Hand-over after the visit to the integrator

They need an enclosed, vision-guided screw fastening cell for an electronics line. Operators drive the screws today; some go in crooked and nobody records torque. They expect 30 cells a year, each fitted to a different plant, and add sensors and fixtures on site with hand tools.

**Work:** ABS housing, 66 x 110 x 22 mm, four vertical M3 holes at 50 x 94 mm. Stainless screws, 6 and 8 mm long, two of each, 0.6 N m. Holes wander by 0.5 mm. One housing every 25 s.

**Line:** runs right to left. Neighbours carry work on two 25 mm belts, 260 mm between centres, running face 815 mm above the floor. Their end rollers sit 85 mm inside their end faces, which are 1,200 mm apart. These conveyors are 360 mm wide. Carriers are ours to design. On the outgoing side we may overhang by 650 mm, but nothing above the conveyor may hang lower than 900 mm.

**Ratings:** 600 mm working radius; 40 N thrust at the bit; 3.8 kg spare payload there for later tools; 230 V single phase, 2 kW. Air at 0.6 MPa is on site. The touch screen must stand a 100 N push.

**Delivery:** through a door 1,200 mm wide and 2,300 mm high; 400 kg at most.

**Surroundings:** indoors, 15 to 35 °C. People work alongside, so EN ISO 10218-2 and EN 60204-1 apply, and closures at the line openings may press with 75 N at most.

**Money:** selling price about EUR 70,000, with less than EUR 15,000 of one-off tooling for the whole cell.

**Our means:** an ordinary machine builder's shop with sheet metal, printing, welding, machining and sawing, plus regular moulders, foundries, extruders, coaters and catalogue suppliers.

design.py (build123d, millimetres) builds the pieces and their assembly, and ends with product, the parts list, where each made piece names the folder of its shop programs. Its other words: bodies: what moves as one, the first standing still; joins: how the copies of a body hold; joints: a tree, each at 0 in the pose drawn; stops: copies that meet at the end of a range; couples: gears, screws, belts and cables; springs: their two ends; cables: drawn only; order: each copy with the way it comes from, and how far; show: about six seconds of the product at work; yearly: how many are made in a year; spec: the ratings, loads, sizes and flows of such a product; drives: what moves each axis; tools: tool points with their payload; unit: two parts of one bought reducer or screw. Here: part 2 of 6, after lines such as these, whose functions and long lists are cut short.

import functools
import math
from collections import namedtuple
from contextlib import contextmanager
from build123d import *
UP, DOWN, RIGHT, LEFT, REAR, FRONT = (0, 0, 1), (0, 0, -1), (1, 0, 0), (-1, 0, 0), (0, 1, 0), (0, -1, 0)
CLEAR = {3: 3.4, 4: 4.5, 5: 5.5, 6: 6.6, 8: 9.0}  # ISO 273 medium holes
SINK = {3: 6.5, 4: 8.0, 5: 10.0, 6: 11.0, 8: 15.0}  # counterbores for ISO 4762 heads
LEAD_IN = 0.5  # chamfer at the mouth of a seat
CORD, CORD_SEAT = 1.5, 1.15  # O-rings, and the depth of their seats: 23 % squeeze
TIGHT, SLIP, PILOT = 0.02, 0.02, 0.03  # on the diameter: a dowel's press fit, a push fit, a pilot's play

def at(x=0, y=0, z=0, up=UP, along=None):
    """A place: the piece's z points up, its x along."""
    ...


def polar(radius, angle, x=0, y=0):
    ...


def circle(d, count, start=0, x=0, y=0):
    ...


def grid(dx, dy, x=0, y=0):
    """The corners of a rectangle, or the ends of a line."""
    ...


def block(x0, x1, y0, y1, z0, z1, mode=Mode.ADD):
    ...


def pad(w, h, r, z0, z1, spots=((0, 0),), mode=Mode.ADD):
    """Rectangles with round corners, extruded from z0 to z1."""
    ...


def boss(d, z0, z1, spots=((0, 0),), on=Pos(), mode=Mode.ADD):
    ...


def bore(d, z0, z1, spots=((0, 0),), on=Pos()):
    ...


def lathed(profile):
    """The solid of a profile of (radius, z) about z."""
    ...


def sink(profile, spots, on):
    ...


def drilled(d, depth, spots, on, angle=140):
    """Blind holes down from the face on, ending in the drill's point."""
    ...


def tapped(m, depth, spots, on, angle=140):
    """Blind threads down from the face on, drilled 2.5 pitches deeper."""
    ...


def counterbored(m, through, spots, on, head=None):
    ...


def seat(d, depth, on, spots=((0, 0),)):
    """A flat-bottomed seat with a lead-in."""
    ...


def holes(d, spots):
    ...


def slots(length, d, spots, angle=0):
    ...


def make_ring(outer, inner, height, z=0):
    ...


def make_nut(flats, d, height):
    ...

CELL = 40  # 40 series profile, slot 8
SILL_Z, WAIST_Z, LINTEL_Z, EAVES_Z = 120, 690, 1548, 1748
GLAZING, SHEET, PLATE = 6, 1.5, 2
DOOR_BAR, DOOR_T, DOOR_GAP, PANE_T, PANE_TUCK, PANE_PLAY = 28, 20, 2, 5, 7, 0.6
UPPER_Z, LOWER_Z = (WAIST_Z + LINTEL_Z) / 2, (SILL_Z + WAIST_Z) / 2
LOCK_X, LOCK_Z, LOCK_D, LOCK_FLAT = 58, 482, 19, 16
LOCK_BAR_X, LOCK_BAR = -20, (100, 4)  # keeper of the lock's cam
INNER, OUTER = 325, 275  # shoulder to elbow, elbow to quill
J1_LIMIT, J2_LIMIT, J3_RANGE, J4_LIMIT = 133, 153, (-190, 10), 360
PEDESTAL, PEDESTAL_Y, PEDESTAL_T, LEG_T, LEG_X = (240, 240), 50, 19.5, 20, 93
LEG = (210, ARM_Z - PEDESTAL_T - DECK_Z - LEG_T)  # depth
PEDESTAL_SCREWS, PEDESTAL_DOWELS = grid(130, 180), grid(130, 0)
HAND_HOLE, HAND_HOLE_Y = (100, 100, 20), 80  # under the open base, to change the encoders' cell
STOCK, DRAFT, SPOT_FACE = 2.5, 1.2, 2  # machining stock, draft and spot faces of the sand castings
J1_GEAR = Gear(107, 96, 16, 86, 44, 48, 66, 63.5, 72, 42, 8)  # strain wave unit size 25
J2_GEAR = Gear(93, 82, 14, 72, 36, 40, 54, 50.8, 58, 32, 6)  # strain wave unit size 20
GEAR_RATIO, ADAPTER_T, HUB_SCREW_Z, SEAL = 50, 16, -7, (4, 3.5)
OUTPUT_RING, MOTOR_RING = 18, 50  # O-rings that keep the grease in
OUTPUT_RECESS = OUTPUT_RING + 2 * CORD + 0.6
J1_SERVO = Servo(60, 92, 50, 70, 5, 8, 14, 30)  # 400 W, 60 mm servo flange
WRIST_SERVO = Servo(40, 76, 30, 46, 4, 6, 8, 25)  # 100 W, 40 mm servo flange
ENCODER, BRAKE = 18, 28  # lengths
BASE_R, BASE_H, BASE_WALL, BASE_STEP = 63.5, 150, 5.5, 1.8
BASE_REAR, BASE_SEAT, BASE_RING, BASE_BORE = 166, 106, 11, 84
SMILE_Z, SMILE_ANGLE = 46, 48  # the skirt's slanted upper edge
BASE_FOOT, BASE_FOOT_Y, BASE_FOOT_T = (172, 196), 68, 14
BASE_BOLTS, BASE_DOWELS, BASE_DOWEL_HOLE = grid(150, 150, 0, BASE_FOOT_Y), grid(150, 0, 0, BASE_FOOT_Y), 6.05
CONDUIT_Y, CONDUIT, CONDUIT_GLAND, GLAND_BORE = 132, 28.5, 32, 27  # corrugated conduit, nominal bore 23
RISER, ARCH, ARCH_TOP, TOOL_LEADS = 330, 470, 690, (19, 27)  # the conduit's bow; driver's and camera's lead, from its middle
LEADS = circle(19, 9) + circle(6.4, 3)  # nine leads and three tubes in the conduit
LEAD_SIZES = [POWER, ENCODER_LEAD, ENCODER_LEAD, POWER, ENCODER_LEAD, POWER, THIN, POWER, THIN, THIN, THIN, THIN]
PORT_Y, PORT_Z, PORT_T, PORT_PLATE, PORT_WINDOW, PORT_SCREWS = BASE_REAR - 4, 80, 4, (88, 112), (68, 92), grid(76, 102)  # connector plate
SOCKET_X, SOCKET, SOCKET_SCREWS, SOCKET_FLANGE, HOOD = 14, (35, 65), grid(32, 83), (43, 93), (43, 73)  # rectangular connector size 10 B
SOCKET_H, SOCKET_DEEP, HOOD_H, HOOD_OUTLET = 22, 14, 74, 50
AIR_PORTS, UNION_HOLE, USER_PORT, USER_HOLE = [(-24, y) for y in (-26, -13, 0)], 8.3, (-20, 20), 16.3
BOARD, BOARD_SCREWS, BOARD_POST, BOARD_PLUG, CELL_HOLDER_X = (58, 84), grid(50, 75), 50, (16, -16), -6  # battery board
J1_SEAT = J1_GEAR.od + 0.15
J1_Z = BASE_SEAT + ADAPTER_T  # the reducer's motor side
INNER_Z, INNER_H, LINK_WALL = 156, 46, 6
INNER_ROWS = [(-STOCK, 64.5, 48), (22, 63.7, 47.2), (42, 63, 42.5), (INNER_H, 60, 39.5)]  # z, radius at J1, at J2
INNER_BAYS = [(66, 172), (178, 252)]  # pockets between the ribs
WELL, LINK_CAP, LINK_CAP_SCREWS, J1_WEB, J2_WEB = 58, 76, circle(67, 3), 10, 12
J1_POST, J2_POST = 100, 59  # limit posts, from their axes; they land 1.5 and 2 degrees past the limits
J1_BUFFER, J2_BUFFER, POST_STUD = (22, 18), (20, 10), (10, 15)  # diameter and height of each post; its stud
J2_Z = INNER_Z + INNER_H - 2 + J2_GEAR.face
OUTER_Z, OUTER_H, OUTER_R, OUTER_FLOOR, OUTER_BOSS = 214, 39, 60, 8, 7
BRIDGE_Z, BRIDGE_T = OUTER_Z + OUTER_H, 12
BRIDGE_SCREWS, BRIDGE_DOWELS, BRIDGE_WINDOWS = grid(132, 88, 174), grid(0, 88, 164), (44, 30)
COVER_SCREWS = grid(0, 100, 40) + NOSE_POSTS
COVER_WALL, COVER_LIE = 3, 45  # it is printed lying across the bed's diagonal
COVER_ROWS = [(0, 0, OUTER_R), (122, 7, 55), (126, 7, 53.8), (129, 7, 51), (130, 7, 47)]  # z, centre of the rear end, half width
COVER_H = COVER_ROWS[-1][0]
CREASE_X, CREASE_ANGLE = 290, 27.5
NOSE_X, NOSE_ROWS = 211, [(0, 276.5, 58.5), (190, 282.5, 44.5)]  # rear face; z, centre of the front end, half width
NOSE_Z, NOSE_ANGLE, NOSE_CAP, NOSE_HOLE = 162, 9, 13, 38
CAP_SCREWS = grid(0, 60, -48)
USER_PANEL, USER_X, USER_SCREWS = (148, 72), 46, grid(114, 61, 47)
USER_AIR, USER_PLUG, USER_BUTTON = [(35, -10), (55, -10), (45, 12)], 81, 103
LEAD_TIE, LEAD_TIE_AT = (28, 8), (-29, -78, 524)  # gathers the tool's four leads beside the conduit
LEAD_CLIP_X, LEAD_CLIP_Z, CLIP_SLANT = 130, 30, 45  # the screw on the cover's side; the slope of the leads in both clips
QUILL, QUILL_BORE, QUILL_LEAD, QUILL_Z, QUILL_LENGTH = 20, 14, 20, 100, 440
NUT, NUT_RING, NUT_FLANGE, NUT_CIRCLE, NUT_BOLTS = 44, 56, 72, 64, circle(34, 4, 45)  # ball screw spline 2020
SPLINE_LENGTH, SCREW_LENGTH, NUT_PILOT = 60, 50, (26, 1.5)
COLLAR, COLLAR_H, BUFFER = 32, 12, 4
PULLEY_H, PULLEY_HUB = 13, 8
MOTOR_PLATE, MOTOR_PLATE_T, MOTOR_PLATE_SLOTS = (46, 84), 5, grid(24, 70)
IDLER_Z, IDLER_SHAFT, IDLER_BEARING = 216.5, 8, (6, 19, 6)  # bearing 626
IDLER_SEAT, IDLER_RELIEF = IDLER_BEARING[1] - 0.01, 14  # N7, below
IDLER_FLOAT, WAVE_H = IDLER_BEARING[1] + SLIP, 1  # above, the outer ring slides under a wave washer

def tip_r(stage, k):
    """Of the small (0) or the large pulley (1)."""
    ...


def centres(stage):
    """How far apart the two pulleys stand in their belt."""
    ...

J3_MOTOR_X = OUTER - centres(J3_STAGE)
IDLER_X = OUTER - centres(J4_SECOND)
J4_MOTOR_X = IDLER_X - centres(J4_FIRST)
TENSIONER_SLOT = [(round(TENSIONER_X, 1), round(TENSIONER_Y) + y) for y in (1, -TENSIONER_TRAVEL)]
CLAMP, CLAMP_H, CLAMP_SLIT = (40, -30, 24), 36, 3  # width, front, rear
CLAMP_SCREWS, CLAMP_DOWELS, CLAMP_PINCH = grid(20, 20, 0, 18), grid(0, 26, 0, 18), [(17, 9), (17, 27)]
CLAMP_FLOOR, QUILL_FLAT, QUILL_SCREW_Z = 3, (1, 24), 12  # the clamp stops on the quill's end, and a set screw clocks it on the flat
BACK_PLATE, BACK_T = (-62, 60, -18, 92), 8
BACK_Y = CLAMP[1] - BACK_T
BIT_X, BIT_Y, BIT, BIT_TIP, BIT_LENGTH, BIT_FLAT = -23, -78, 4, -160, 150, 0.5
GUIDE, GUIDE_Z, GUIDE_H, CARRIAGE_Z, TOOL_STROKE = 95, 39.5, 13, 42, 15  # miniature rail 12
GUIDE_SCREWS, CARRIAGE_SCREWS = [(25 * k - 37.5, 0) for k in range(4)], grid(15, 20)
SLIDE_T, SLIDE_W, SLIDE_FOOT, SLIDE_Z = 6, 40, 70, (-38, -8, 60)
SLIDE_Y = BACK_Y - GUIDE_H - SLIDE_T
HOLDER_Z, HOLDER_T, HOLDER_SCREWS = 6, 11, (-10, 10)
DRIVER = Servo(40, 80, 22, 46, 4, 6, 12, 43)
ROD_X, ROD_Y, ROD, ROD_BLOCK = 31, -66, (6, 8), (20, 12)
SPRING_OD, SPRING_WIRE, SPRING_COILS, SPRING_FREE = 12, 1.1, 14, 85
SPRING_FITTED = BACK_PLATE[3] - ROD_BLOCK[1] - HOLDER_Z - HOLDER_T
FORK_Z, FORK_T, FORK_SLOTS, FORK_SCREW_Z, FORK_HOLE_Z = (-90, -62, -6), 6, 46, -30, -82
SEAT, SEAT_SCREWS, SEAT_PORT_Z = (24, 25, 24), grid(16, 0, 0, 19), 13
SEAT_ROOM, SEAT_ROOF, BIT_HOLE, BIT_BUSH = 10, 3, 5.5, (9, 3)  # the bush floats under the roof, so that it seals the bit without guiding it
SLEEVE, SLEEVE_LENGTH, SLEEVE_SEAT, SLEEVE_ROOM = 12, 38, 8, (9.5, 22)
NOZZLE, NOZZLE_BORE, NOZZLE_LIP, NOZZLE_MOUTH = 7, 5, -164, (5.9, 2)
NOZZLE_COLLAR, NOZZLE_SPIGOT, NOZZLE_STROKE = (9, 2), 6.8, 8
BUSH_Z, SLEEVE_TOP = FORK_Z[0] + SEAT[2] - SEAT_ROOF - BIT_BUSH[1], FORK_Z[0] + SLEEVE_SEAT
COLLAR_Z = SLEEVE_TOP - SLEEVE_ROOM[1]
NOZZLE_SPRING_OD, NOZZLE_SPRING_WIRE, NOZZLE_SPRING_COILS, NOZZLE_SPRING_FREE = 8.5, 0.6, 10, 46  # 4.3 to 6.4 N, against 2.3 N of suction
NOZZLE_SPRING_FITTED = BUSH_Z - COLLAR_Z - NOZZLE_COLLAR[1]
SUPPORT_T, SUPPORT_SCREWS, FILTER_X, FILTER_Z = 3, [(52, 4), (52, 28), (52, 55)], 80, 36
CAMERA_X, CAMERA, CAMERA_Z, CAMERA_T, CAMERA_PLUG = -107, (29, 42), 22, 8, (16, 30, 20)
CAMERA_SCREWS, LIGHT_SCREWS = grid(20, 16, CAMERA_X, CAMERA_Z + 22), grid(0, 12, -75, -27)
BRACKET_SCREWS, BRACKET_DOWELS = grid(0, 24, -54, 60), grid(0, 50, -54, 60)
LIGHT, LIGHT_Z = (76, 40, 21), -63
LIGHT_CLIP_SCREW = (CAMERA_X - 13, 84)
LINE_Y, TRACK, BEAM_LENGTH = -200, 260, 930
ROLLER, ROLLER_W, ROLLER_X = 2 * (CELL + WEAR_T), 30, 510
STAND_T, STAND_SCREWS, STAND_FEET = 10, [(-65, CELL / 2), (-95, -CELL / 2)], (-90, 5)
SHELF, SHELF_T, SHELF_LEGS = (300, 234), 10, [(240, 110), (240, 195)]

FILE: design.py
def make_lock_bar():
    with BuildPart() as bar:
        with BuildSketch():
            RectangleRounded(30, WAIST_Z - SILL_Z + 24, 3)
            with Locations((LOCK_BAR[0] / 2 - 30, LOCK_Z - LOWER_Z)):
                RectangleRounded(LOCK_BAR[0] - 30, 40, 3)
            holes(CLEAR[6], grid(0, WAIST_Z - SILL_Z))
        extrude(amount=LOCK_BAR[1])
    return bar.part


LOCK_GRIP = CELL + LOCK_BAR[1] - (DOOR_T - PANE_T) / 2 + 0.8


def make_lock_barrel():
    with BuildPart() as barrel:
        boss(LOCK_D, -LOCK_GRIP + 0.2, 0)
        Box(30, LOCK_FLAT, 100, mode=Mode.INTERSECT)
        add(lathed([(0, 0), (11.5, 0), (11.5, 1), (9.5, 2.5), (0, 2.5)]))
        bore(13.1, -LOCK_GRIP, 2.5)
    return barrel.part


def make_lock_plug():
    with BuildPart() as plug:
        boss(13, -LOCK_GRIP, 2.5)
        pad(43, 16, 6, -LOCK_GRIP - 2, -LOCK_GRIP, [(13.5, 0)])
        block(-1, 1, -3.8, 3.8, -14, 2.5, Mode.SUBTRACT)
    return plug.part


# ---------------------------------------------------------------- pedestal
def make_pedestal_top():
    with BuildPart() as top:
        pad(*PEDESTAL, 3, 0, PEDESTAL_T, [(0, PEDESTAL_Y)])
        pad(*HAND_HOLE, 0, PEDESTAL_T, [(0, HAND_HOLE_Y)], Mode.SUBTRACT)
        bore(8, 0, PEDESTAL_T, BASE_BOLTS)
        bore(6 - TIGHT, 0, PEDESTAL_T, BASE_DOWELS)
    return top.part


def make_pedestal_leg():
    with BuildPart() as leg:
        with BuildSketch():
            Rectangle(*LEG)
            RectangleRounded(LEG[0] - 90, LEG[1] - 80, 20, mode=Mode.SUBTRACT)
        extrude(amount=LEG_T)
    return leg.part


def make_pedestal_foot():
    with BuildPart() as foot:
        with BuildSketch():
            RectangleRounded(*PEDESTAL, 5)
            RectangleRounded(90, 120, 20, mode=Mode.SUBTRACT)
            holes(8, PEDESTAL_SCREWS)
            holes(BASE_DOWEL_HOLE, PEDESTAL_DOWELS)
        extrude(amount=LEG_T)
    return foot.part


# ---------------------------------------------------------------- arm: castings
def hull(r0, r1, x0, x1, z=0):
    """The outline round two circles on the x axis."""
    a = 90 - math.degrees(math.asin((r0 - r1) / (x1 - x0)))
    with BuildSketch(Plane.XY.offset(z)) as outline:
        with BuildLine():
            ThreePointArc(polar(r0, a, x0), (x0 - r0, 0), polar(r0, -a, x0))
            Line(polar(r0, -a, x0), polar(r1, -a, x1))
            ThreePointArc(polar(r1, -a, x1), (x1 + r1, 0), polar(r1, a, x1))
            Line(polar(r1, a, x1), polar(r0, a, x0))
        make_face()
    return outline.sketch.face()


def dee(r, back, corner, plane=Plane.XY):
    """A half round about the origin that runs on straight to y = back, with round corners there."""
    with BuildSketch(plane) as outline:
        with BuildLine():
            ThreePointArc((-r, 0), (0, -r), (r, 0))
            FilletPolyline((r, 0), (r, back), (-r, back), (-r, 0), radius=corner)
        make_face()
    return outline.sketch.face()


def lean(height):
    return height * math.tan(math.radians(DRAFT))


def drafted(face, height, round_top=0):
    """A face raised with draft, and the edge at its top rounded."""
    with BuildPart() as body:
        extrude(face, height, dir=UP, taper=DRAFT)
        if round_top:
            fillet(body.faces().sort_by(Axis.Z)[-1].edges(), round_top)
    return body.part


def oblong(w, h, r, x, y, z):
    with BuildSketch(Plane.XY.offset(z)) as outline:
        with Locations((x, y)):
            RectangleRounded(w, h, r)
    return outline.sketch.face()


def gear_screws(gear):
    return circle(gear.circle, 8, 22.5)


def base_core():
    """The room of the motor, and the taller one of the harness behind it."""
    room = BASE_R - BASE_STEP - BASE_WALL
    with BuildPart() as core:
        add(drafted(dee(room, BASE_REAR - 9, 10, Plane.XY.offset(-STOCK)), BASE_SEAT - BASE_RING + STOCK, 4))
        add(drafted(oblong(2 * room - 1, 84, 10, 0, BASE_REAR - 52, -STOCK), BASE_H - 6 + STOCK, 4))
    return core.part


@functools.cache
def base_casting():
    """Round in front and boxed behind, open below, with the reducer's seat still closed."""
    floor, tall = Plane.XY.offset(-STOCK), BASE_H + 2 * STOCK
    with BuildPart() as casting:
        add(drafted(dee(BASE_R, BASE_REAR, 14, floor), tall))
        split(bisect_by=Plane(Pos(0, lean(SMILE_Z) - BASE_R, SMILE_Z) * Rot(SMILE_ANGLE, 0, 0)), keep=Keep.BOTTOM)
        add(drafted(dee(BASE_R - BASE_STEP, BASE_REAR - 10, 14, floor), tall))
        add(drafted(oblong(*BASE_FOOT, 12, 0, BASE_FOOT_Y + 1, -STOCK), BASE_FOOT_T + STOCK, 2))
        fillet([e for e in casting.edges().filter_by(Axis.Y) if abs(e.center().Z - BASE_FOOT_T) < 0.1 and abs(e.center().X) < BASE_R], 2.5)
        add(base_core(), mode=Mode.SUBTRACT)
        r = J1_GEAR.od / 2 - STOCK
        sink([(0, BASE_SEAT + STOCK), (r - 4, BASE_SEAT + STOCK), (r - 1, BASE_SEAT + STOCK + 3), (r, tall - STOCK), (0, tall - STOCK)], [(0, 0)], Pos())
    return casting.part


def make_base():
    port = at(0, PORT_Y, PORT_Z, REAR)
    with BuildPart() as base:
        add(base_casting())
        block(-100, 100, -100, BASE_REAR + 10, 0, BASE_H, Mode.INTERSECT)
        seat(J1_SEAT, BASE_H - BASE_SEAT, Pos(0, 0, BASE_H))
        bore(BASE_BORE, BASE_SEAT - BASE_RING - 1, BASE_SEAT)
        bore(5, BASE_SEAT - BASE_RING - 1, BASE_SEAT, gear_screws(J1_GEAR))
        bore(CONDUIT_GLAND, BASE_H - 8, BASE_H, [(0, CONDUIT_Y)])
        bore(CLEAR[8], 0, BASE_FOOT_T, BASE_BOLTS)
        bore(16, BASE_FOOT_T - SPOT_FACE, BASE_FOOT_T, BASE_BOLTS)
        bore(BASE_DOWEL_HOLE, 0, BASE_FOOT_T, BASE_DOWELS)
        with BuildSketch(Plane(port)):
            RectangleRounded(PORT_PLATE[0] + 2, PORT_PLATE[1] + 2, 7)
        extrude(amount=10, mode=Mode.SUBTRACT)
        with BuildSketch(Plane(port)):
            RectangleRounded(*PORT_WINDOW, 7)
            with Locations(*PORT_SCREWS):
                Circle(2)
        extrude(amount=-12, mode=Mode.SUBTRACT)
    return base.part


def inner_link_cores():
    """The bays between the ribs; the first goes round the boss of the limit post."""
    (_, r1, r2), margin = INNER_ROWS[0], LINK_WALL + 3.5
    with BuildPart() as cores:
        for x0, x1 in INNER_BAYS:
            h0, h1 = (r1 + (r2 - r1) * x / INNER - margin for x in (x0, x1))
            with BuildSketch(Plane.XY.offset(-STOCK), mode=Mode.PRIVATE) as bay:
                Polygon((x0, -h0), (x1, -h1), (x1, h1), (x0, h0), align=None)
                fillet(bay.vertices(), 10)
            add(drafted(bay.sketch.face(), INNER_H - LINK_WALL + STOCK, 4))
        sink([(0, -STOCK), (12, -STOCK), (13.5, INNER_H - LINK_WALL - 3), (16.5, INNER_H - LINK_WALL), (0, INNER_H - LINK_WALL)], [(J1_POST, 0)], Pos())
    return cores.part


@functools.cache
def inner_link_casting():
    """Solid hubs, and ribbed bays that are open below."""
    with BuildPart() as casting:
        loft([hull(a, b, 0, INNER, z) for z, a, b in INNER_ROWS], ruled=True)
        add(inner_link_cores(), mode=Mode.SUBTRACT)
    return casting.part


def make_inner_link():
    shoulder_top, shoulder_under = Pos(0, 0, INNER_H), at(up=DOWN)
    elbow_top, elbow_under = Pos(INNER, 0, INNER_H), at(INNER, up=DOWN)
    j1_face = J1_Z + J1_GEAR.face - INNER_Z
    with BuildPart() as link:
        add(inner_link_casting())
        block(-100, INNER + 100, -100, 100, -STOCK, 0, Mode.SUBTRACT)
        seat(J1_GEAR.pilot + 4, j1_face - 2, shoulder_under)
        seat(J1_GEAR.output + PILOT, 2, Pos(0, 0, j1_face - 2) * shoulder_under)
        seat(J2_GEAR.output + PILOT, 2, elbow_top)
        bore(OUTPUT_RECESS, j1_face, j1_face + CORD_SEAT)
        bore(OUTPUT_RECESS, -2 - CORD_SEAT, -2, on=elbow_top)
        for face, depth, gear in ((shoulder_top, INNER_H - j1_face - J1_WEB, J1_GEAR), (elbow_under, INNER_H - 2 - J2_WEB, J2_GEAR)):
            bore(LINK_CAP + 0.5, -PLATE, 0, on=face)
            bore(WELL, -depth, 0, on=face)
            tapped(3, 7, LINK_CAP_SCREWS, face * Pos(0, 0, -PLATE))
            bore(CLEAR[gear.out_m], -INNER_H, 0, circle(gear.out_circle, 8), face)
        tapped(POST_STUD[0], POST_STUD[1] + 3, [(J1_POST, 0)], shoulder_under)
        tapped(POST_STUD[0], POST_STUD[1] + 3, [(-J2_POST, 0)], elbow_top)
    return link.part


def outer_link_core():
    """The tray's room, less the elbow's raised floor and the posts for the bridge and the cover."""
    top = OUTER_H + STOCK
    with BuildPart() as room:
        add(Rot(180, 0, 0) * drafted(hull(OUTER_R - 5.5, OUTER_R - 5.5, 0, OUTER, -top), top - OUTER_FLOOR, 3))
        add(drafted(oblong(2 * OUTER_R, 3 * OUTER_R, 5, -8, 0, 0), J2_Z - J2_GEAR.flange - OUTER_Z + STOCK, 3), mode=Mode.SUBTRACT)
        for x, y in BRIDGE_SCREWS + BRIDGE_DOWELS + COVER_SCREWS:
            foot = Vector(min(x, OUTER), 0)
            out = Vector(x, y) - foot
            with BuildSketch(Plane(foot, x_dir=out, z_dir=UP), mode=Mode.PRIVATE) as post:
                with Locations((out.length + 10, 0)):
                    SlotCenterToCenter(20, 16)
            add(drafted(post.sketch.face(), top), mode=Mode.SUBTRACT)
        fillet(room.edges().filter_by_position(Axis.Z, 0, OUTER_H), 2)
    return room.part


@functools.cache
def outer_link_casting():
    """A tray, with the elbow's hub and its stop lug below."""
    top, flip = OUTER_H + STOCK, Rot(180, 0, 0)
    lug = 180 - J2_LIMIT - 2 - math.degrees(math.asin(J2_BUFFER[0] / 2 / J2_POST))
    with BuildPart() as casting:
        add(flip * drafted(hull(OUTER_R, OUTER_R, 0, OUTER, -top), top, 3))
        add(outer_link_core(), mode=Mode.SUBTRACT)
        with BuildSketch(Plane.XY.offset(-1), mode=Mode.PRIVATE) as hub:
            Polygon((0, 0), polar(OUTER_R + 1, -lug), polar(OUTER_R + 1, lug), align=None)
            Circle(J2_GEAR.od / 2 + 1)
        add(flip * drafted(hub.sketch.face(), OUTER_BOSS + 1))
        fillet(casting.faces().filter_by(Axis.Z).filter_by_position(Axis.Z, -0.1, 0.1)[0].inner_wires()[0].edges(), 2)
    return casting.part


def make_outer_link():
    rim, under, j2_seat = Pos(0, 0, OUTER_H), at(up=DOWN), J2_Z - J2_GEAR.flange - OUTER_Z
    with BuildPart() as link:
        add(outer_link_casting())
        block(-100, OUTER + 100, -100, 100, OUTER_H, OUTER_H + STOCK, Mode.SUBTRACT)
        bore(J2_GEAR.od + 2, j2_seat, OUTER_H)
        seat(J2_GEAR.pilot + PILOT, j2_seat + OUTER_BOSS, Pos(0, 0, j2_seat))
        tapped(5, 11.5, gear_screws(J2_GEAR), Pos(0, 0, j2_seat))
        bore(NUT_FLANGE + 1, 0, SPOT_FACE, [(OUTER, 0)])
        bore(NUT_RING + PILOT, 0, OUTER_FLOOR, [(OUTER, 0)])
        bore(4, 0, OUTER_FLOOR, circle(NUT_CIRCLE, 6, 0, OUTER))
        seat(IDLER_SEAT, OUTER_Z + OUTER_FLOOR - IDLER_Z, Pos(IDLER_X, 0, OUTER_FLOOR))
        bore(IDLER_RELIEF, IDLER_Z - OUTER_Z - 0.5, OUTER_FLOOR, [(IDLER_X, 0)])
        with BuildSketch():
            SlotCenterPoint((Vector(TENSIONER_SLOT[0]) + TENSIONER_SLOT[1]) / 2, TENSIONER_SLOT[0], 6)
        extrude(amount=OUTER_FLOOR, mode=Mode.SUBTRACT)
        tapped(5, 11, BRIDGE_SCREWS, rim)
        drilled(4 - TIGHT, 9, BRIDGE_DOWELS, rim)
        counterbored(4, OUTER_H, [(x, -y) for x, y in COVER_SCREWS], under, OUTER_H - 24)
    return link.part


def make_link_cap():
    with BuildPart() as cap:
        boss(LINK_CAP, 0, PLATE)
        bore(CLEAR[3], 0, PLATE, LINK_CAP_SCREWS)
    return cap.part


def make_port_plate():
    with BuildPart() as plate:
        with BuildSketch():
            RectangleRounded(*PORT_PLATE, 6)
            with Locations((SOCKET_X, 0)):
                RectangleRounded(*SOCKET, 1, mode=Mode.SUBTRACT)
                holes(4, SOCKET_SCREWS)
            holes(CLEAR[4], PORT_SCREWS)
            holes(3, BOARD_SCREWS)
            holes(USER_HOLE, [USER_PORT])
            holes(UNION_HOLE, AIR_PORTS)
        extrude(amount=PORT_T)
    return plate.part


def make_battery_board():
    with BuildPart() as board:
        pad(*BOARD, 2, 0, 1.6)
        bore(3.2, 0, 1.6, BOARD_SCREWS)
        bore(2.6, 0, 1.6, [(CELL_HOLDER_X + 6.2 * s, 23.2 * s) for s in (-1, 1)])  # pegs of the cell holder
    return board.part


def make_standoff(m, flats, length, stud):
    """Hexagon spacer with a stud below and a thread above."""
    with BuildPart() as post:
        add(make_nut(flats, m, length))
        boss(m, -stud, length - 2.5 * m)
    return post.part


def make_gland_insert():
    """The gland's cap squeezes it on every lead, so that no pull reaches a plug."""
    with BuildPart() as insert:
        boss(GLAND_BORE, 0, 9)
        for d, spot in zip(LEAD_SIZES, LEADS):
            bore(d, 0, 9, [spot])
    return insert.part


def make_cable_tie():
    """Drawn round the conduit and the tool's leads, which lie along +x."""
    with BuildPart() as tie:
        extrude(hull(CONDUIT / 2 + 1.3, 4.8, 0, TOOL_LEADS[1], -2.4), 4.8, dir=UP)
        block(-3, 3, CONDUIT / 2 + 0.5, CONDUIT / 2 + 4.5, -3.5, 3.5)
        extrude(hull(CONDUIT / 2, 3.5, 0, TOOL_LEADS[1], -4), 8, dir=UP, mode=Mode.SUBTRACT)
    return tie.part


def make_small_cable_tie():
    """Drawn round the tool's four leads, which lie side by side along x."""
    with BuildPart() as tie:
        with BuildSketch():
            SlotOverall(LEAD_TIE[0] + 2, LEAD_TIE[1] + 2)
            with Locations((0, LEAD_TIE[1] / 2 + 2)):
                Rectangle(5, 3)
            SlotOverall(*LEAD_TIE, mode=Mode.SUBTRACT)
        extrude(amount=1.8, both=True)
    return tie.part


def clip_eye(clip):
    """The middle of a P-clip's eye, seen from its screw; the leads run along z there, and x points off the face."""
    return at(0, clip.reach, clip.bore / 2 + clip.wall, RIGHT, UP)


def make_clip(clip):
    half = clip.width / 2
    with BuildPart() as band:
        boss(clip.bore + 2 * clip.wall, -half, half, on=clip_eye(clip))
        block(-half, half, 0, clip.reach, 0, clip.tab)
        boss(clip.width, 0, clip.tab)
        bore(clip.bore, -half, half, on=clip_eye(clip))
        bore(CLEAR[clip.m], 0, clip.tab)
    return band.part


def make_arm_socket():
    w, h = SOCKET
    with BuildPart() as socket:
        pad(*SOCKET_FLANGE, 4, 0, 4)
        pad(*HOOD, 4, 4, SOCKET_H)
        pad(w - 1, h - 1, 2, -SOCKET_DEEP, 0)
        pad(w, h, 2, 8, SOCKET_H, mode=Mode.SUBTRACT)
        block(w / 2 - 2, w / 2, -2, 2, 8, SOCKET_H)  # key
        bore(CLEAR[4], 0, 4, SOCKET_SCREWS)
    return socket.part


PLUG_OUTLET = Rot(0, 0, -8) * at(0, 0, HOOD_OUTLET, REAR)


def make_arm_plug():
    w, h = SOCKET
    with BuildPart() as plug:
        pad(*HOOD, 5, SOCKET_H, HOOD_H)
        boss(36, 25, 58, on=PLUG_OUTLET)
        pad(w + 0.04, h + 0.04, 2, 9, SOCKET_H)
        block(w / 2 - 2.1, w, -2.1, 2.1, 9, SOCKET_H, Mode.SUBTRACT)
    return plug.part


# ---------------------------------------------------------------- arm: motors and reducers
def servo_screws(servo):
    return circle(servo.circle, 4, 45) if servo.size > 40 else circle(servo.circle, 2, 45)


def servo_can(servo, z0, z1):
    """A length of the motor's square body, relieved at the corners for the flange screws."""
    with BuildPart() as can:
        pad(servo.size, servo.size, 4, z0, z1)
        bore(SINK[servo.m] + 1, z0, z1, circle(servo.circle, 4, 45))
        bore(SINK[servo.m] + 1, z0, z1, circle(servo.circle + 7, 4, 45))
    return can.part


def make_servo(servo, cap=ENCODER):
    """Flange on z = 0, shaft toward +z."""
    with BuildPart() as motor:
        add(servo_can(servo, cap - servo.length, -servo.flange))
        pad(servo.size, servo.size, 4, -servo.flange, 0)
        boss(servo.pilot - 0.02, 0, 3)
        bore(CLEAR[servo.m], -servo.flange, 0, servo_screws(servo))
        bore(servo.size / 2 + 1, cap - servo.length + 8, -servo.flange - 2)
        bore(servo.shaft + 0.06, cap - servo.length + 2, 3)
    return motor.part


def make_rotor(servo, cap=ENCODER):
    with BuildPart() as rotor:
        boss(servo.shaft, cap - servo.length + 2.1, servo.stub)
        boss(servo.size / 2, cap - servo.length + 8.1, -servo.flange - 2.1)
        if servo is DRIVER:
            bore(BIT + SLIP, HOLDER_Z + HOLDER_T - BIT_TIP - BIT_LENGTH, servo.stub)  # chuck for a 4 mm shank
            bore(3, 0, servo.shaft, on=at(z=servo.stub - 6, up=RIGHT))
        elif servo.size > 40:
            block(0, servo.shaft / 2 + 2, -2.5, 2.5, 10, servo.stub - 2)  # key 5 x 5, DIN 6885
        else:
            block(servo.shaft / 2 - 0.5, servo.shaft, -5, 5, 5, servo.stub, Mode.SUBTRACT)  # flat for the set screw
    return rotor.part


def make_encoder(servo):
    with BuildPart() as cap:
        add(servo_can(servo, -ENCODER, 0))
        block(-7, 7, servo.size / 2, servo.size / 2 + 8, -ENCODER + 3, -3)  # keyed socket
    return cap.part


def race(gear, play):
    """The crossed-roller bearing's vee, as (radius, z) from the motor side outward."""
    r, z = gear.output / 2 + play, gear.face - 11
    return [(r, z - 3 - play), (r + 3 + play, z), (r, z + 3 + play)]


def make_circular_spline(gear):
    """With the housing and outer ring of the output bearing; the motor's side is z = 0."""
    teeth, room = gear.pitch / 2 + 0.1, gear.output / 2 + 0.05
    with BuildPart() as ring:
        add(lathed([(teeth, -2), (gear.spigot / 2, -2), (gear.spigot / 2, 0), (gear.od / 2, 0), (gear.od / 2, gear.flange), (gear.pilot / 2, gear.flange),
                    (gear.pilot / 2, gear.housing - 1), (gear.pilot / 2 - 1, gear.housing), (room, gear.housing), *race(gear, 0.05)[::-1], (room, 11), (teeth, 11)]))
        bore(CLEAR[5], 0, gear.flange, gear_screws(gear))
        bore(gear.output + 2 * SEAL[0], gear.housing - SEAL[1], gear.housing)
    return ring.part


def make_seal(gear):
    """Lip seal of the output bearing, open toward the grease."""
    r, (w, h) = gear.output / 2, SEAL
    return lathed([(r + w, 0), (r + w, h), (r + 1, h), (r - 0.2, 1), (r + 0.8, 0.5), (r + 1.7, h - 1), (r + w - 1, h - 1), (r + w - 1, 0)])


def make_flexspline(gear):
    """The cup, on the bearing's inner ring and output flange."""
    r, floor = gear.pitch / 2, gear.face - 17
    with BuildPart() as cup:
        add(lathed([(r - 0.8, 0.5), (r, 0.5), (r, floor), (r / 2, floor), (r / 2, floor + 1), (gear.output / 2, floor + 1), *race(gear, 0), (gear.output / 2, gear.face),
                    (8, gear.face), (8, floor - 3), (r / 2, floor - 3), (r / 2, floor - 0.8), (r - 0.8, floor - 0.8)]))
        bore(gear.out_m, gear.face - 12, gear.face, circle(gear.out_circle, 8))
    return cup.part


def make_wave_generator(gear):
    """Its face lies 0.5 inside the flexspline's."""
    r = gear.pitch / 2 - 0.9
    with BuildPart() as generator:
        add(lathed([(7, -11), (13, -11), (13, 1), (r, 1), (r, 10), (r - 1.5, 10), (r - 1.5, 9), (r - 6, 9), (r - 6, 10), (7, 10)]))
        block(0, 9.3, -2.5, 2.5, -11, 10, Mode.SUBTRACT)
        bore(4, 0, 13, on=at(z=HUB_SCREW_Z, up=REAR))
        bore(6, 1, 10, circle(r + 7, 4, 45))
    return generator.part


def o_ring_groove(gear):
    return gear.spigot / 2 + 1.2, gear.spigot / 2 + 3.2, CORD_SEAT

def adapter_profile(gear):
    """The reducer's side is z = 0, the motor's is below."""
    r, spigot, pilot, (g0, g1, deep) = gear.od / 2, gear.spigot / 2 + 0.015, J1_SERVO.pilot / 2, o_ring_groove(gear)
    outside = [(r - LEAD_IN, 0), (r, -LEAD_IN), (r, LEAD_IN - ADAPTER_T), (r - LEAD_IN, -ADAPTER_T)]
    recess = [(MOTOR_RING / 2 + 2, -ADAPTER_T), (MOTOR_RING / 2 + 2, CORD_SEAT - ADAPTER_T), (pilot + 0.3, CORD_SEAT - ADAPTER_T), (pilot, CORD_SEAT + 0.3 - ADAPTER_T)]
    inside = [*recess, (pilot, -2.2), (spigot, -2.2), (spigot, -0.3), (spigot + 0.3, 0)]
    return outside, inside, [(g0, 0), (g0, -deep), (g1, -deep), (g1, 0)]


def adapter(gear):
    outside, inside, groove = adapter_profile(gear)
    with BuildPart() as flange:
        add(lathed(outside + inside + groove))
        bore(CLEAR[5], -ADAPTER_T, 0, gear_screws(gear))
        tapped(5, 9.5, servo_screws(J1_SERVO), at(z=-ADAPTER_T, up=DOWN))
        bore(4.2, 0, gear.od / 2, on=at(z=HUB_SCREW_Z, up=REAR))  # way to the wave generator's set screw
        bore(5, gear.od / 2 - 9, gear.od / 2, on=at(z=HUB_SCREW_Z, up=REAR))
    return flange.part


def make_j1_adapter():
    return adapter(J1_GEAR)


def make_j2_adapter():
    return adapter(J2_GEAR)


# ---------------------------------------------------------------- arm: quill and its drives
def make_quill():
    """Hollow shaft with a ball-screw groove and three spline grooves, which all run out at the top."""
    r = QUILL / 2
    with BuildPart() as quill:
        add(lathed([(QUILL_BORE / 2, 0), (r - 1, 0), (r, 1), (r, QUILL_LENGTH - 1), (r - 1, QUILL_LENGTH), (QUILL_BORE / 2, QUILL_LENGTH)]))
        with BuildLine(mode=Mode.PRIVATE) as turn:
            Helix(QUILL_LEAD, QUILL_LEAD, r)
        with BuildSketch(Plane.XZ, mode=Mode.PRIVATE) as vee:
            Polygon((r - 1.1, 0), (r + 0.6, -2), (r + 0.6, 2), align=None)
        groove = Solid.sweep(vee.sketch.face(), turn.wire(), is_frenet=True)
        for z in range(60, QUILL_LENGTH + QUILL_LEAD, QUILL_LEAD):
            add(Pos(0, 0, z) * Rot(0, 0, 30) * groove, mode=Mode.SUBTRACT, clean=False)
        bore(3.2, CLAMP_H + 2, QUILL_LENGTH, circle(QUILL + 0.4, 3, 90))
        block(-QUILL, QUILL_FLAT[0] - r, -r, r, 0, QUILL_FLAT[1], Mode.SUBTRACT)
    return quill.part


def make_quill_nut(length, spline):
    """The pulley's face is z = 0; the nut and the inner race of its support bearing lie below."""
    with BuildPart() as nut:
        boss(NUT, -length, 0)
        boss(NUT + 4, -19, -9)
        bore(QUILL + 0.06, -length, 0)
        if spline:
            boss(3.1, -length, 0, circle(QUILL + 0.4, 3, 90))
        bore(NUT_PILOT[0], -NUT_PILOT[1] - 0.5, 0)
        bore(4, -8, 0, NUT_BOLTS)
    return nut.part


def make_nut_ring(flange):
    """Outer ring of the support bearing; its flange bears at that depth below the pulley's face."""
    with BuildPart() as ring:
        boss(NUT_RING, -26, -3)
        boss(NUT_FLANGE, -flange - 6, -flange)
        bore(NUT + 0.1, -26, -3)
        bore(NUT + 4.1, -19.05, -8.95)
        bore(CLEAR[4], -flange - 6, -flange, circle(NUT_CIRCLE, 6))
    return ring.part


def toothed(stage, k):
    """A pulley's outline: round-bottomed grooves, deeper than the belt's teeth, with rounded mouths."""
    form, r = stage.form, tip_r(stage, k)
    with BuildSketch(Plane.XY.offset(1)) as wheel:
        Circle(r)
        with PolarLocations(r - form.deep + form.groove, stage.teeth[k]):
            SlotCenterToCenter(form.groove, form.groove, mode=Mode.SUBTRACT)
        fillet([v for v in wheel.vertices() if math.hypot(v.X, v.Y) > r - 0.01], form.tip)
    return wheel.sketch


def make_nut_pulley(stage):
    """The nut's face is z = 0."""
    with BuildPart() as pulley:
        extrude(toothed(stage, 1), PULLEY_H - 2, dir=UP)
        boss(NUT, 0, PULLEY_H)
        boss(NUT_PILOT[0] - PILOT, -NUT_PILOT[1], 0)
        bore(QUILL + 2, -NUT_PILOT[1], PULLEY_H)
        counterbored(4, PULLEY_H, NUT_BOLTS, Pos(0, 0, PULLEY_H), 4.2)
    return pulley.part


def make_pulley(stage, k, hub=0, flanges=(0, PULLEY_H - 1)):
    """Flanged pulley, bore 8, with a set screw along x."""
    with BuildPart() as pulley:
        extrude(toothed(stage, k), PULLEY_H - 2, dir=UP)
        for z in flanges:
            boss(2 * tip_r(stage, k) + 4.5, z, z + 1)
        if hub:
            boss(16, PULLEY_H, PULLEY_H + hub)
        bore(IDLER_SHAFT + SLIP, 0, PULLEY_H + hub)
        bore(3, 0, 40, on=at(z=PULLEY_H + hub / 2 if hub else PULLEY_H / 2, up=RIGHT))
    return pulley.part


def make_toothed_belt(stage):
    """Round its pulleys at the origin and along +x; the teeth are drawn on the straight runs."""
    form, c, r0, r1 = stage.form, centres(stage), tip_r(stage, 0), tip_r(stage, 1)
    a, w, tooth = math.degrees(math.asin((r1 - r0) / c)), form.width, 0.94 * form.groove
    with BuildPart() as loop:
        extrude(hull(r0 + form.back, r1 + form.back, 0, c, -w / 2), w, dir=UP)
        extrude(hull(r0, r1, 0, c, -w / 2), w, dir=UP, mode=Mode.SUBTRACT)
        run = range(3 * form.pitch, int(c * math.cos(math.radians(a))) - 3 * form.pitch, form.pitch)
        boss(tooth, -w / 2, w / 2, [polar(u, s * a, *polar(r0 - form.tooth + tooth / 2, s * (90 + a))) for u in run for s in (-1, 1)])
    return loop.part


def make_tensioner_post():
    """With the inner race of the roller's bearing."""
    with BuildPart() as post:
        add(lathed([(0, 0), (7, 0), (7, 2.95), (4.5, 2.95), (4.5, 14.05), (5.5, 14.05), (5.5, 15), (0, 15)]))
        bore(5, 0, 10)
    return post.part


IDLER_BODY = BRIDGE_Z + 0.5 - IDLER_Z - IDLER_BEARING[2]


def idler_profile():
    r, journal, w = IDLER_SHAFT / 2, IDLER_BEARING[0] / 2, IDLER_BEARING[2]
    half = [(journal - 0.4, IDLER_BODY / 2 + w), (journal, IDLER_BODY / 2 + w - 0.4), (journal, IDLER_BODY / 2), (r, IDLER_BODY / 2)]
    return half + [(x, -z) for x, z in half[::-1]]


def make_idler_shaft():
    profile = idler_profile()
    with BuildPart() as shaft:
        add(lathed([(0, profile[0][1]), *profile, (0, profile[-1][1])]))
        block(IDLER_SHAFT / 2 - 0.5, 5, -5, 5, -IDLER_BODY / 2, IDLER_BODY / 2, Mode.SUBTRACT)
    return shaft.part


def make_bearing(size, inner):
    d, od, w = size
    race_d = round(d + 0.32 * (od - d), 1)
    return make_ring(race_d, d, w) if inner else make_ring(od, race_d + 0.1, w)


def make_bridge():
    """Carries the screw nut, both wrist motors and the idler's upper bearing."""
    with BuildPart() as bridge:
        with BuildSketch() as outline:
            Polygon((48, -51), (250, -51), polar(42, -65, OUTER), polar(42, 65, OUTER), (250, 51), (48, 51), align=None)
            fillet([v for v in outline.vertices() if v.X < OUTER], 5)
            with Locations((OUTER, 0)):
                Circle(42)
            holes(NUT_RING + PILOT, [(OUTER, 0)])
            holes(BRIDGE_WINDOWS[0], [(J3_MOTOR_X, 0)])
            holes(BRIDGE_WINDOWS[1], [(J4_MOTOR_X, 0)])
            holes(CLEAR[5], BRIDGE_SCREWS)
            holes(4 + SLIP, BRIDGE_DOWELS)
            holes(4, circle(NUT_CIRCLE, 6, 0, OUTER) + [(x + m, y) for m in (J3_MOTOR_X, J4_MOTOR_X) for x, y in MOTOR_PLATE_SLOTS])
            with Locations(*grid(0, 52, IDLER_X + 3)):
                RectangleRounded(40, 20, 6, mode=Mode.SUBTRACT)
        extrude(amount=BRIDGE_T)
        seat(IDLER_FLOAT, IDLER_BEARING[2] + 0.5 + WAVE_H, at(IDLER_X, up=DOWN))
        bore(IDLER_RELIEF, 0, BRIDGE_T, [(IDLER_X, 0)])
    return bridge.part


def make_motor_plate():
    """Its slots tension the belt."""
    with BuildPart() as plate:
        with BuildSketch():
            RectangleRounded(*MOTOR_PLATE, 3)
            holes(WRIST_SERVO.pilot + 0.3, [(0, 0)])
            holes(4, servo_screws(WRIST_SERVO))
            slots(4, CLEAR[4], MOTOR_PLATE_SLOTS)
        extrude(amount=MOTOR_PLATE_T)
    return plate.part


def make_collar():
    """Slit clamp collar with the hole for its screw."""
    with BuildPart() as collar:
        add(make_ring(COLLAR, QUILL, COLLAR_H))
        block(-0.75, 0.75, 0, COLLAR, 0, COLLAR_H, Mode.SUBTRACT)
        bore(3, -10, 0, on=at(0, 13, COLLAR_H / 2, RIGHT))
        counterbored(3, 12, [(0, 0)], at(12, 13, COLLAR_H / 2, RIGHT), 8)
    return collar.part


# ---------------------------------------------------------------- arm: covers
NOSE_TOP = Pos(OUTER, 0, NOSE_Z) * Rot(0, NOSE_ANGLE, 0)
CLIP_PAD = at(LEAD_CLIP_X, -OUTER_R, LEAD_CLIP_Z, FRONT) * Rot(0, 0, CLIP_SLANT)


def hood(inset):
    """The wide part of the cover, which ends at the slanted crease."""
    rows = [(z - inset if z > COVER_H / 2 else z - inset / 3, x, r - inset * (1 if z < COVER_H - 2 else 0.6)) for z, x, r in COVER_ROWS]
    with BuildPart() as body:
        loft([hull(r, r, x, OUTER, z) for z, x, r in rows], ruled=True)
        split(bisect_by=Plane(Pos(CREASE_X - 1.15 * inset, 0) * Rot(0, 90 - CREASE_ANGLE, 0)), keep=Keep.BOTTOM)
    return body.part


def nose(inset, below, above=None):
    """The tall front of the cover, between two heights over its slanted top."""
    with BuildPart() as body:
        loft([dee(r - inset, x - NOSE_X - inset, 14 - inset, Plane((x, 0, z - inset / 3), REAR, UP)) for z, x, r in NOSE_ROWS], ruled=True)
        split(bisect_by=Plane(NOSE_TOP * Pos(0, 0, below)), keep=Keep.BOTTOM)
        if above is not None:
            split(bisect_by=Plane(NOSE_TOP * Pos(0, 0, above)), keep=Keep.TOP)
    return body.part


def make_arm_cover():
    with BuildPart() as cover:
        add(hood(0))
        add(nose(0, 0))
        add(hood(COVER_WALL), mode=Mode.SUBTRACT)
        add(nose(COVER_WALL, -COVER_WALL), mode=Mode.SUBTRACT)
        for x, y in COVER_SCREWS:
            foot = Vector(min(x, OUTER), 0)
            out = Vector(x, y) - foot
            with BuildSketch(Plane(foot, x_dir=out, z_dir=UP)):
                with Locations(((out.length + 52.5) / 2, 0)):
                    SlotCenterToCenter(52.5 - out.length, 11)
            extrude(amount=12)
        bore(5, 0, 10, COVER_SCREWS)
        pad(USER_PANEL[0] - 10, USER_PANEL[1] - 24, 8, COVER_H - 5, COVER_H, [(USER_X, 0)], Mode.SUBTRACT)
        for spots, face in ((USER_SCREWS, Pos(0, 0, COVER_H)), (CAP_SCREWS, NOSE_TOP)):
            boss(9, -9, -1, spots, face)
            bore(4, -9, 0, spots, face)
        boss(12, -10, 0, on=CLIP_PAD)  # for the clip of the tool's leads
        bore(5, -10, 0, on=CLIP_PAD)
        bore(NOSE_HOLE, COVER_H, NOSE_Z + 10, [(OUTER, 0)])
    with BuildPart() as printed:
        add(cover.part, rotation=(0, 0, COVER_LIE))
    return printed.part


def make_nose_cap():
    with BuildPart() as cap:
        add(nose(0, NOSE_CAP, 0))
        fillet(cap.faces().sort_by(Axis.Z)[-1].edges(), 5)
        add(nose(COVER_WALL + 1, NOSE_CAP - COVER_WALL, -1), mode=Mode.SUBTRACT)
        boss(10, 0, NOSE_CAP - 1, CAP_SCREWS, NOSE_TOP)
        counterbored(3, NOSE_CAP, CAP_SCREWS, NOSE_TOP * Pos(0, 0, NOSE_CAP), NOSE_CAP - 4)
        bore(NOSE_HOLE, COVER_H, NOSE_Z + 30, [(OUTER, 0)])
    return cap.part


def make_user_panel():
    with BuildPart() as plate:
        with BuildSketch():
            with Locations((USER_X, 0)):
                RectangleRounded(*USER_PANEL, 16)
            holes(CONDUIT_GLAND + 0.5, [(0, 0)])
            holes(CLEAR[3], USER_SCREWS)
            holes(UNION_HOLE, USER_AIR)
            holes(USER_HOLE, [(USER_PLUG, 0)])
            holes(12.3, [(USER_BUTTON, 0)])
        extrude(amount=PLATE)
    return plate.part


def make_panel_part(thread_d, head, height, shank):
    """A round socket, lamp or button for a panel hole; its thread points to -z."""
    return lathed([(0, -shank), (thread_d / 2, -shank), (thread_d / 2, 0), (head / 2, 0), (head / 2, 0.6 * height), (0.36 * head, 0.7 * height), (0.36 * head, height), (0, height)])


# ---------------------------------------------------------------- tool head
# Upright plates are drawn lying: x to the right, y up, z toward the front.
def make_quill_clamp():
    w, front, rear = CLAMP
    side = at(w / 2, up=RIGHT)
    with BuildPart() as clamp:
        pad(w, rear - front, 2, -CLAMP_FLOOR, CLAMP_H, [(0, (front + rear) / 2)])
        seat(QUILL, CLAMP_H, Pos(0, 0, CLAMP_H))
        bore(QUILL_BORE, -CLAMP_FLOOR, 0)
        block(-CLAMP_SLIT / 2, CLAMP_SLIT / 2, 0, rear, -CLAMP_FLOOR, CLAMP_H, Mode.SUBTRACT)
        bore(5, 0, w / 2, on=at(z=QUILL_SCREW_Z, up=LEFT))
        counterbored(4, w / 2, CLAMP_PINCH, side, 8)
        bore(4, -w, -w / 2, CLAMP_PINCH, side)
        tapped(5, 11, CLAMP_SCREWS, at(y=front, up=FRONT))
        drilled(4 - TIGHT, 9, CLAMP_DOWELS, at(y=front, up=FRONT))
    return clamp.part


def rod_block_screws():
    return [(x, z) for z in (HOLDER_Z - ROD_BLOCK[1] / 2, BACK_PLATE[3] - ROD_BLOCK[1] / 2) for x in (ROD_X - 5, ROD_X + 5)]


def make_back_plate():
    x0, x1, z0, z1 = BACK_PLATE
    with BuildPart() as plate:
        pad(x1 - x0, z1 - z0, 3, 0, BACK_T, [((x0 + x1) / 2, (z0 + z1) / 2)])
        counterbored(5, BACK_T, CLAMP_SCREWS, Pos(0, 0, BACK_T), 5.2)
        bore(3, 0, BACK_T, [(BIT_X, GUIDE_Z + u) for u, _ in GUIDE_SCREWS])
        bore(4, 0, BACK_T, SUPPORT_SCREWS + BRACKET_SCREWS)
        bore(CLEAR[4], 0, BACK_T, rod_block_screws())
        bore(4 + SLIP, 0, BACK_T, CLAMP_DOWELS)
        bore(4 - TIGHT, 0, BACK_T, BRACKET_DOWELS)
    return plate.part


def make_guide_rail():
    with BuildPart() as bar:
        block(-GUIDE / 2, GUIDE / 2, -6, 6, 0, 8)
        for y in (-6, 5):
            block(-GUIDE / 2, GUIDE / 2, y, y + 1, 4, 6, Mode.SUBTRACT)
        bore(3.5, 0, 8, GUIDE_SCREWS)
        bore(6, 3.5, 8, GUIDE_SCREWS)
    return bar.part


def make_guide_carriage():
    with BuildPart() as carriage:
        block(-17.35, 17.35, -13.5, 13.5, 3, GUIDE_H)
        block(-18, 18, -6.05, 6.05, 3, 8.05, Mode.SUBTRACT)
        for y in (-6.05, 5.05):
            block(-17.35, 17.35, y, y + 1, 4.05, 5.95)
        bore(3, GUIDE_H - 4, GUIDE_H, CARRIAGE_SCREWS)
    return carriage.part


def make_slide_plate():
    z0, z1, z2 = SLIDE_Z
    with BuildPart() as plate:
        with BuildSketch() as outline:
            half = [(SLIDE_FOOT / 2, z0), (SLIDE_FOOT / 2, z1), (SLIDE_W / 2, z1), (SLIDE_W / 2, z2)]
            Polygon(*half, *[(-x, z) for x, z in half[::-1]], align=None)
            fillet(outline.vertices(), 4.5)
        extrude(amount=SLIDE_T)
        counterbored(3, SLIDE_T, [(y, CARRIAGE_Z + x) for x, y in CARRIAGE_SCREWS], Pos(0, 0, SLIDE_T), 3.2)
        bore(CLEAR[4], 0, SLIDE_T, [(x, HOLDER_Z + HOLDER_T / 2) for x in HOLDER_SCREWS])
        bore(5, 0, SLIDE_T, grid(FORK_SLOTS, 0, 0, FORK_SCREW_Z))
    return plate.part


def make_driver_holder():
    """The bit's axis is the origin; an ear reaches out to the spring."""
    rear, rod_x, rod_y, half = SLIDE_Y - BIT_Y, ROD_X - BIT_X, ROD_Y - BIT_Y, DRIVER.size / 2 + 1
    with BuildPart() as holder:
        with BuildSketch() as outline:
            Polygon((-half, -half), (half, -half), (half, rod_y - 9), (rod_x + 9, rod_y - 9), (rod_x + 9, rear), (-half, rear), align=None)
            fillet([v for v in outline.vertices() if v.Y < rear], 4.5)
            holes(4, [(x, -y) for x, y in servo_screws(DRIVER)])
            holes(CLEAR[6], [(rod_x, rod_y)])
        extrude(amount=HOLDER_T)
        seat(DRIVER.pilot + SLIP, HOLDER_T, Pos(0, 0, HOLDER_T))
        tapped(4, 7.5, [(x, 0) for x in HOLDER_SCREWS], at(0, rear, HOLDER_T / 2, REAR))
    return holder.part


def make_rod_block():
    """The rod's axis is the origin; its blind hole opens at z = 0."""
    w, h = ROD_BLOCK
    with BuildPart() as body:
        pad(w, BACK_Y - ROD_Y + 8, 1, -h, 0, [(0, (BACK_Y - ROD_Y - 8) / 2)])
        seat(ROD[0] + 0.05, 8, Pos())
        tapped(4, 9.5, grid(10, 0), at(0, BACK_Y - ROD_Y, -h / 2, REAR))
    return body.part


def rod_profile():
    """From the top down; the lower shoulder ends the slide's stroke."""
    small, large, top, low = ROD[0] / 2, ROD[1] / 2, BACK_PLATE[3] - ROD_BLOCK[1], HOLDER_Z + HOLDER_T + TOOL_STROKE
    return [(small - 0.5, top + 7), (small, top + 6.5), (small, top), (large, top), (large, low), (small, low), (small, HOLDER_Z - 7.5), (small - 0.5, HOLDER_Z - 8)]


def make_guide_rod():
    profile = rod_profile()
    return lathed([(0, profile[0][1]), *profile, (0, profile[-1][1])])


def make_slide_spring():
    return make_ring(SPRING_OD, SPRING_OD - 2 * SPRING_WIRE, SPRING_FITTED)


def make_nozzle_fork():
    """Its slots set the nozzle's height."""
    z0, z1, z2 = FORK_Z
    with BuildPart() as fork:
        with BuildSketch() as outline:
            half = [(SLIDE_FOOT / 2, z0), (SLIDE_FOOT / 2, z2), (SEAT[0] / 2, z2), (SEAT[0] / 2, z1)]
            Polygon(*half, *[(-x, z) for x, z in half[::-1]], align=None)
            fillet(outline.vertices(), 5.5)
            slots(46, CLEAR[5], grid(FORK_SLOTS, 0, 0, -41), 90)
            holes(CLEAR[3], [(x, z0 + z) for x, z in SEAT_SCREWS])
            holes(CLEAR[5], grid(FORK_SLOTS, 0, 0, FORK_HOLE_Z))
        extrude(amount=FORK_T)
    return fork.part


def make_nozzle_seat():
    """The bit's axis is z; the vacuum enters from the right, under the bit's bush."""
    w, d, h = SEAT
    rear = SLIDE_Y - FORK_T - BIT_Y
    with BuildPart() as body:
        pad(w, d, 1, 0, h, [(0, rear - d / 2)])
        bore(BIT_HOLE, 0, h)
        bore(SEAT_ROOM, 0, h - SEAT_ROOF)
        seat(SLEEVE + 0.05, SLEEVE_SEAT, at(up=DOWN))
        tapped(3, 7.5, [(x, -z) for x, z in SEAT_SCREWS], at(y=rear, up=REAR))
        bore(5, 0, w / 2, on=at(z=SEAT_PORT_Z, up=RIGHT))
        bore(3, 0, d - rear, on=at(z=SLEEVE_SEAT / 2, up=FRONT))
    return body.part


def make_nozzle_sleeve():
    """Guides the nozzle, whose collar rests on the floor of the spring's room; its top is z = 0."""
    r, guide, (room, deep) = SLEEVE / 2, NOZZLE / 2 + 0.025, SLEEVE_ROOM
    return lathed([(room / 2, 0), (r - LEAD_IN, 0), (r, -LEAD_IN), (r, 4 - SLEEVE_LENGTH), (r - 1.5, -SLEEVE_LENGTH), (guide, -SLEEVE_LENGTH), (guide, -deep), (room / 2, -deep)])


def nozzle_profile():
    """From the lip up: shank, collar, and the spigot in the spring, which ends the stroke on the bush."""
    collar, (d, h), top = COLLAR_Z - NOZZLE_LIP, NOZZLE_COLLAR, BUSH_Z - NOZZLE_STROKE - NOZZLE_LIP
    return [(NOZZLE / 2, 0), (NOZZLE / 2, collar), (d / 2, collar), (d / 2, collar + h), (NOZZLE_SPIGOT / 2, collar + h), (NOZZLE_SPIGOT / 2, top)]


def make_nozzle():
    """The mouth, at z = 0, takes the head of an M3 screw. The nozzle gives way, so that the bit enters the head and takes all the thrust."""
    profile, hole, mouth, deep = nozzle_profile(), NOZZLE_BORE / 2, NOZZLE_MOUTH[0] / 2, NOZZLE_MOUTH[1]
    return lathed([(mouth, 0), *profile, (hole, profile[-1][1]), (hole, deep), (mouth, deep)])


def make_nozzle_spring():
    return make_ring(NOZZLE_SPRING_OD, NOZZLE_SPRING_OD - 2 * NOZZLE_SPRING_WIRE, NOZZLE_SPRING_FITTED)


def make_bit():
    with BuildPart() as bit:
        add(lathed([(0, 0), (0.6, 0), (BIT / 2, 3), (BIT / 2, BIT_LENGTH), (0, BIT_LENGTH)]))
        block(BIT / 2 - BIT_FLAT, BIT, -BIT, BIT, BIT_LENGTH - 14, BIT_LENGTH - 6, Mode.SUBTRACT)  # the set screw drives on this flat
        with Locations(*[Pos(x, y, 2) for x, y in grid(3, 3)]):
            Box(2.2, 2.2, 6, mode=Mode.SUBTRACT)
    return bit.part


def make_filter_support():
    with BuildPart() as support:
        with BuildSketch() as outline:
            Polygon((44, -4), (60, -4), (60, FILTER_Z + 20), (FILTER_X + 8, FILTER_Z + 20), (FILTER_X + 8, FILTER_Z + 45), (44, FILTER_Z + 45), align=None)
            fillet(outline.vertices(), 2)
            holes(CLEAR[4], SUPPORT_SCREWS)
            holes(3, [(FILTER_X - 13, FILTER_Z + 32)])
        extrude(amount=SUPPORT_T)
    return support.part


def make_vacuum_filter():
    """In-line filter along y, in its clip."""
    with BuildPart() as body:
        add(Pos(0, 0, 9) * Rot(-90, 0, 0) * lathed([(2, 0), (5, 0), (8, 3), (8, 12), (7, 13), (7, 34), (8, 35), (8, 42), (5, 45), (2, 45)]))
        block(-18, 3, 26, 38, 0, 3)
        bore(CLEAR[3], 0, 3, [(-13, 32)])
    return body.part


def make_camera_bracket():
    with BuildPart() as bracket:
        with BuildSketch() as outline:
            x, low = LIGHT_SCREWS[0][0], CAMERA_Z + 6
            Polygon((CAMERA_X - 18, low), (x - 7, low), (x - 7, -40), (x + 7, -40), (x + 7, low), (-45, low), (-45, BACK_PLATE[3]), (CAMERA_X - 18, BACK_PLATE[3]), align=None)
            fillet(outline.vertices(), 5.5)
            holes(CLEAR[3], CAMERA_SCREWS)
            holes(CLEAR[4], BRACKET_SCREWS)
            holes(4 + SLIP, BRACKET_DOWELS)
            holes(3, [*LIGHT_SCREWS, LIGHT_CLIP_SCREW])
        extrude(amount=CAMERA_T)
    return bracket.part


def make_camera():
    """The lens's C-mount is at z = 0; it is screwed on by its +y face."""
    w, h = CAMERA
    with BuildPart() as body:
        pad(w, w, 1, 0, h)
        boss(28, -4, 0)
        bore(25.4, -4, 2)
        pad(CAMERA_PLUG[1], CAMERA_PLUG[0], 3, h, h + CAMERA_PLUG[2], [(6, -4)])  # angled RJ45 plug
        bore(3, -4.5, 0, [(x - CAMERA_X, CAMERA_Z - z) for x, z in CAMERA_SCREWS], at(y=w / 2, up=REAR))
    return body.part


def make_lens():
    return lathed([(0, 4), (12.7, 4), (12.7, 0), (14, 0), (14, -3), (17, -4), (17, -10), (15.5, -11), (15.5, -13), (18, -14), (18, -21), (16.5, -22), (16.5, -25),
                   (21, -27), (21, -57), (18.5, -57), (18.5, -53), (0, -51)])


def make_ring_light():
    od, hole, h = LIGHT
    x, rear = LIGHT_SCREWS[0][0] - CAMERA_X, CAMERA[0] / 2
    with BuildPart() as light:
        add(lathed([(hole / 2, 6), (od / 2 - 3, 0), (od / 2, 0), (od / 2, h), (hole / 2, h)]))
        block(x - 6, x + 5, rear - 4, rear, h - 1, h + 27)
        bore(CLEAR[3], -rear, 0, [(x, z - LIGHT_Z) for _, z in LIGHT_SCREWS], at(up=FRONT))
    return light.part


# ---------------------------------------------------------------- deck, conveyor and presenters
def stand_feet(end, shift=0):
    """At the drive end (-1) or the return end (1)."""
    return [(end * (ROLLER_X + x + shift), LINE_Y + k * (TRACK - CELL - STAND_T) / 2) for k in (-1, 1) for x in STAND_FEET]


def shelf_leg_screws():
    return [spot for x, y in SHELF_LEGS for spot in grid(CELL, 0, x, y)]
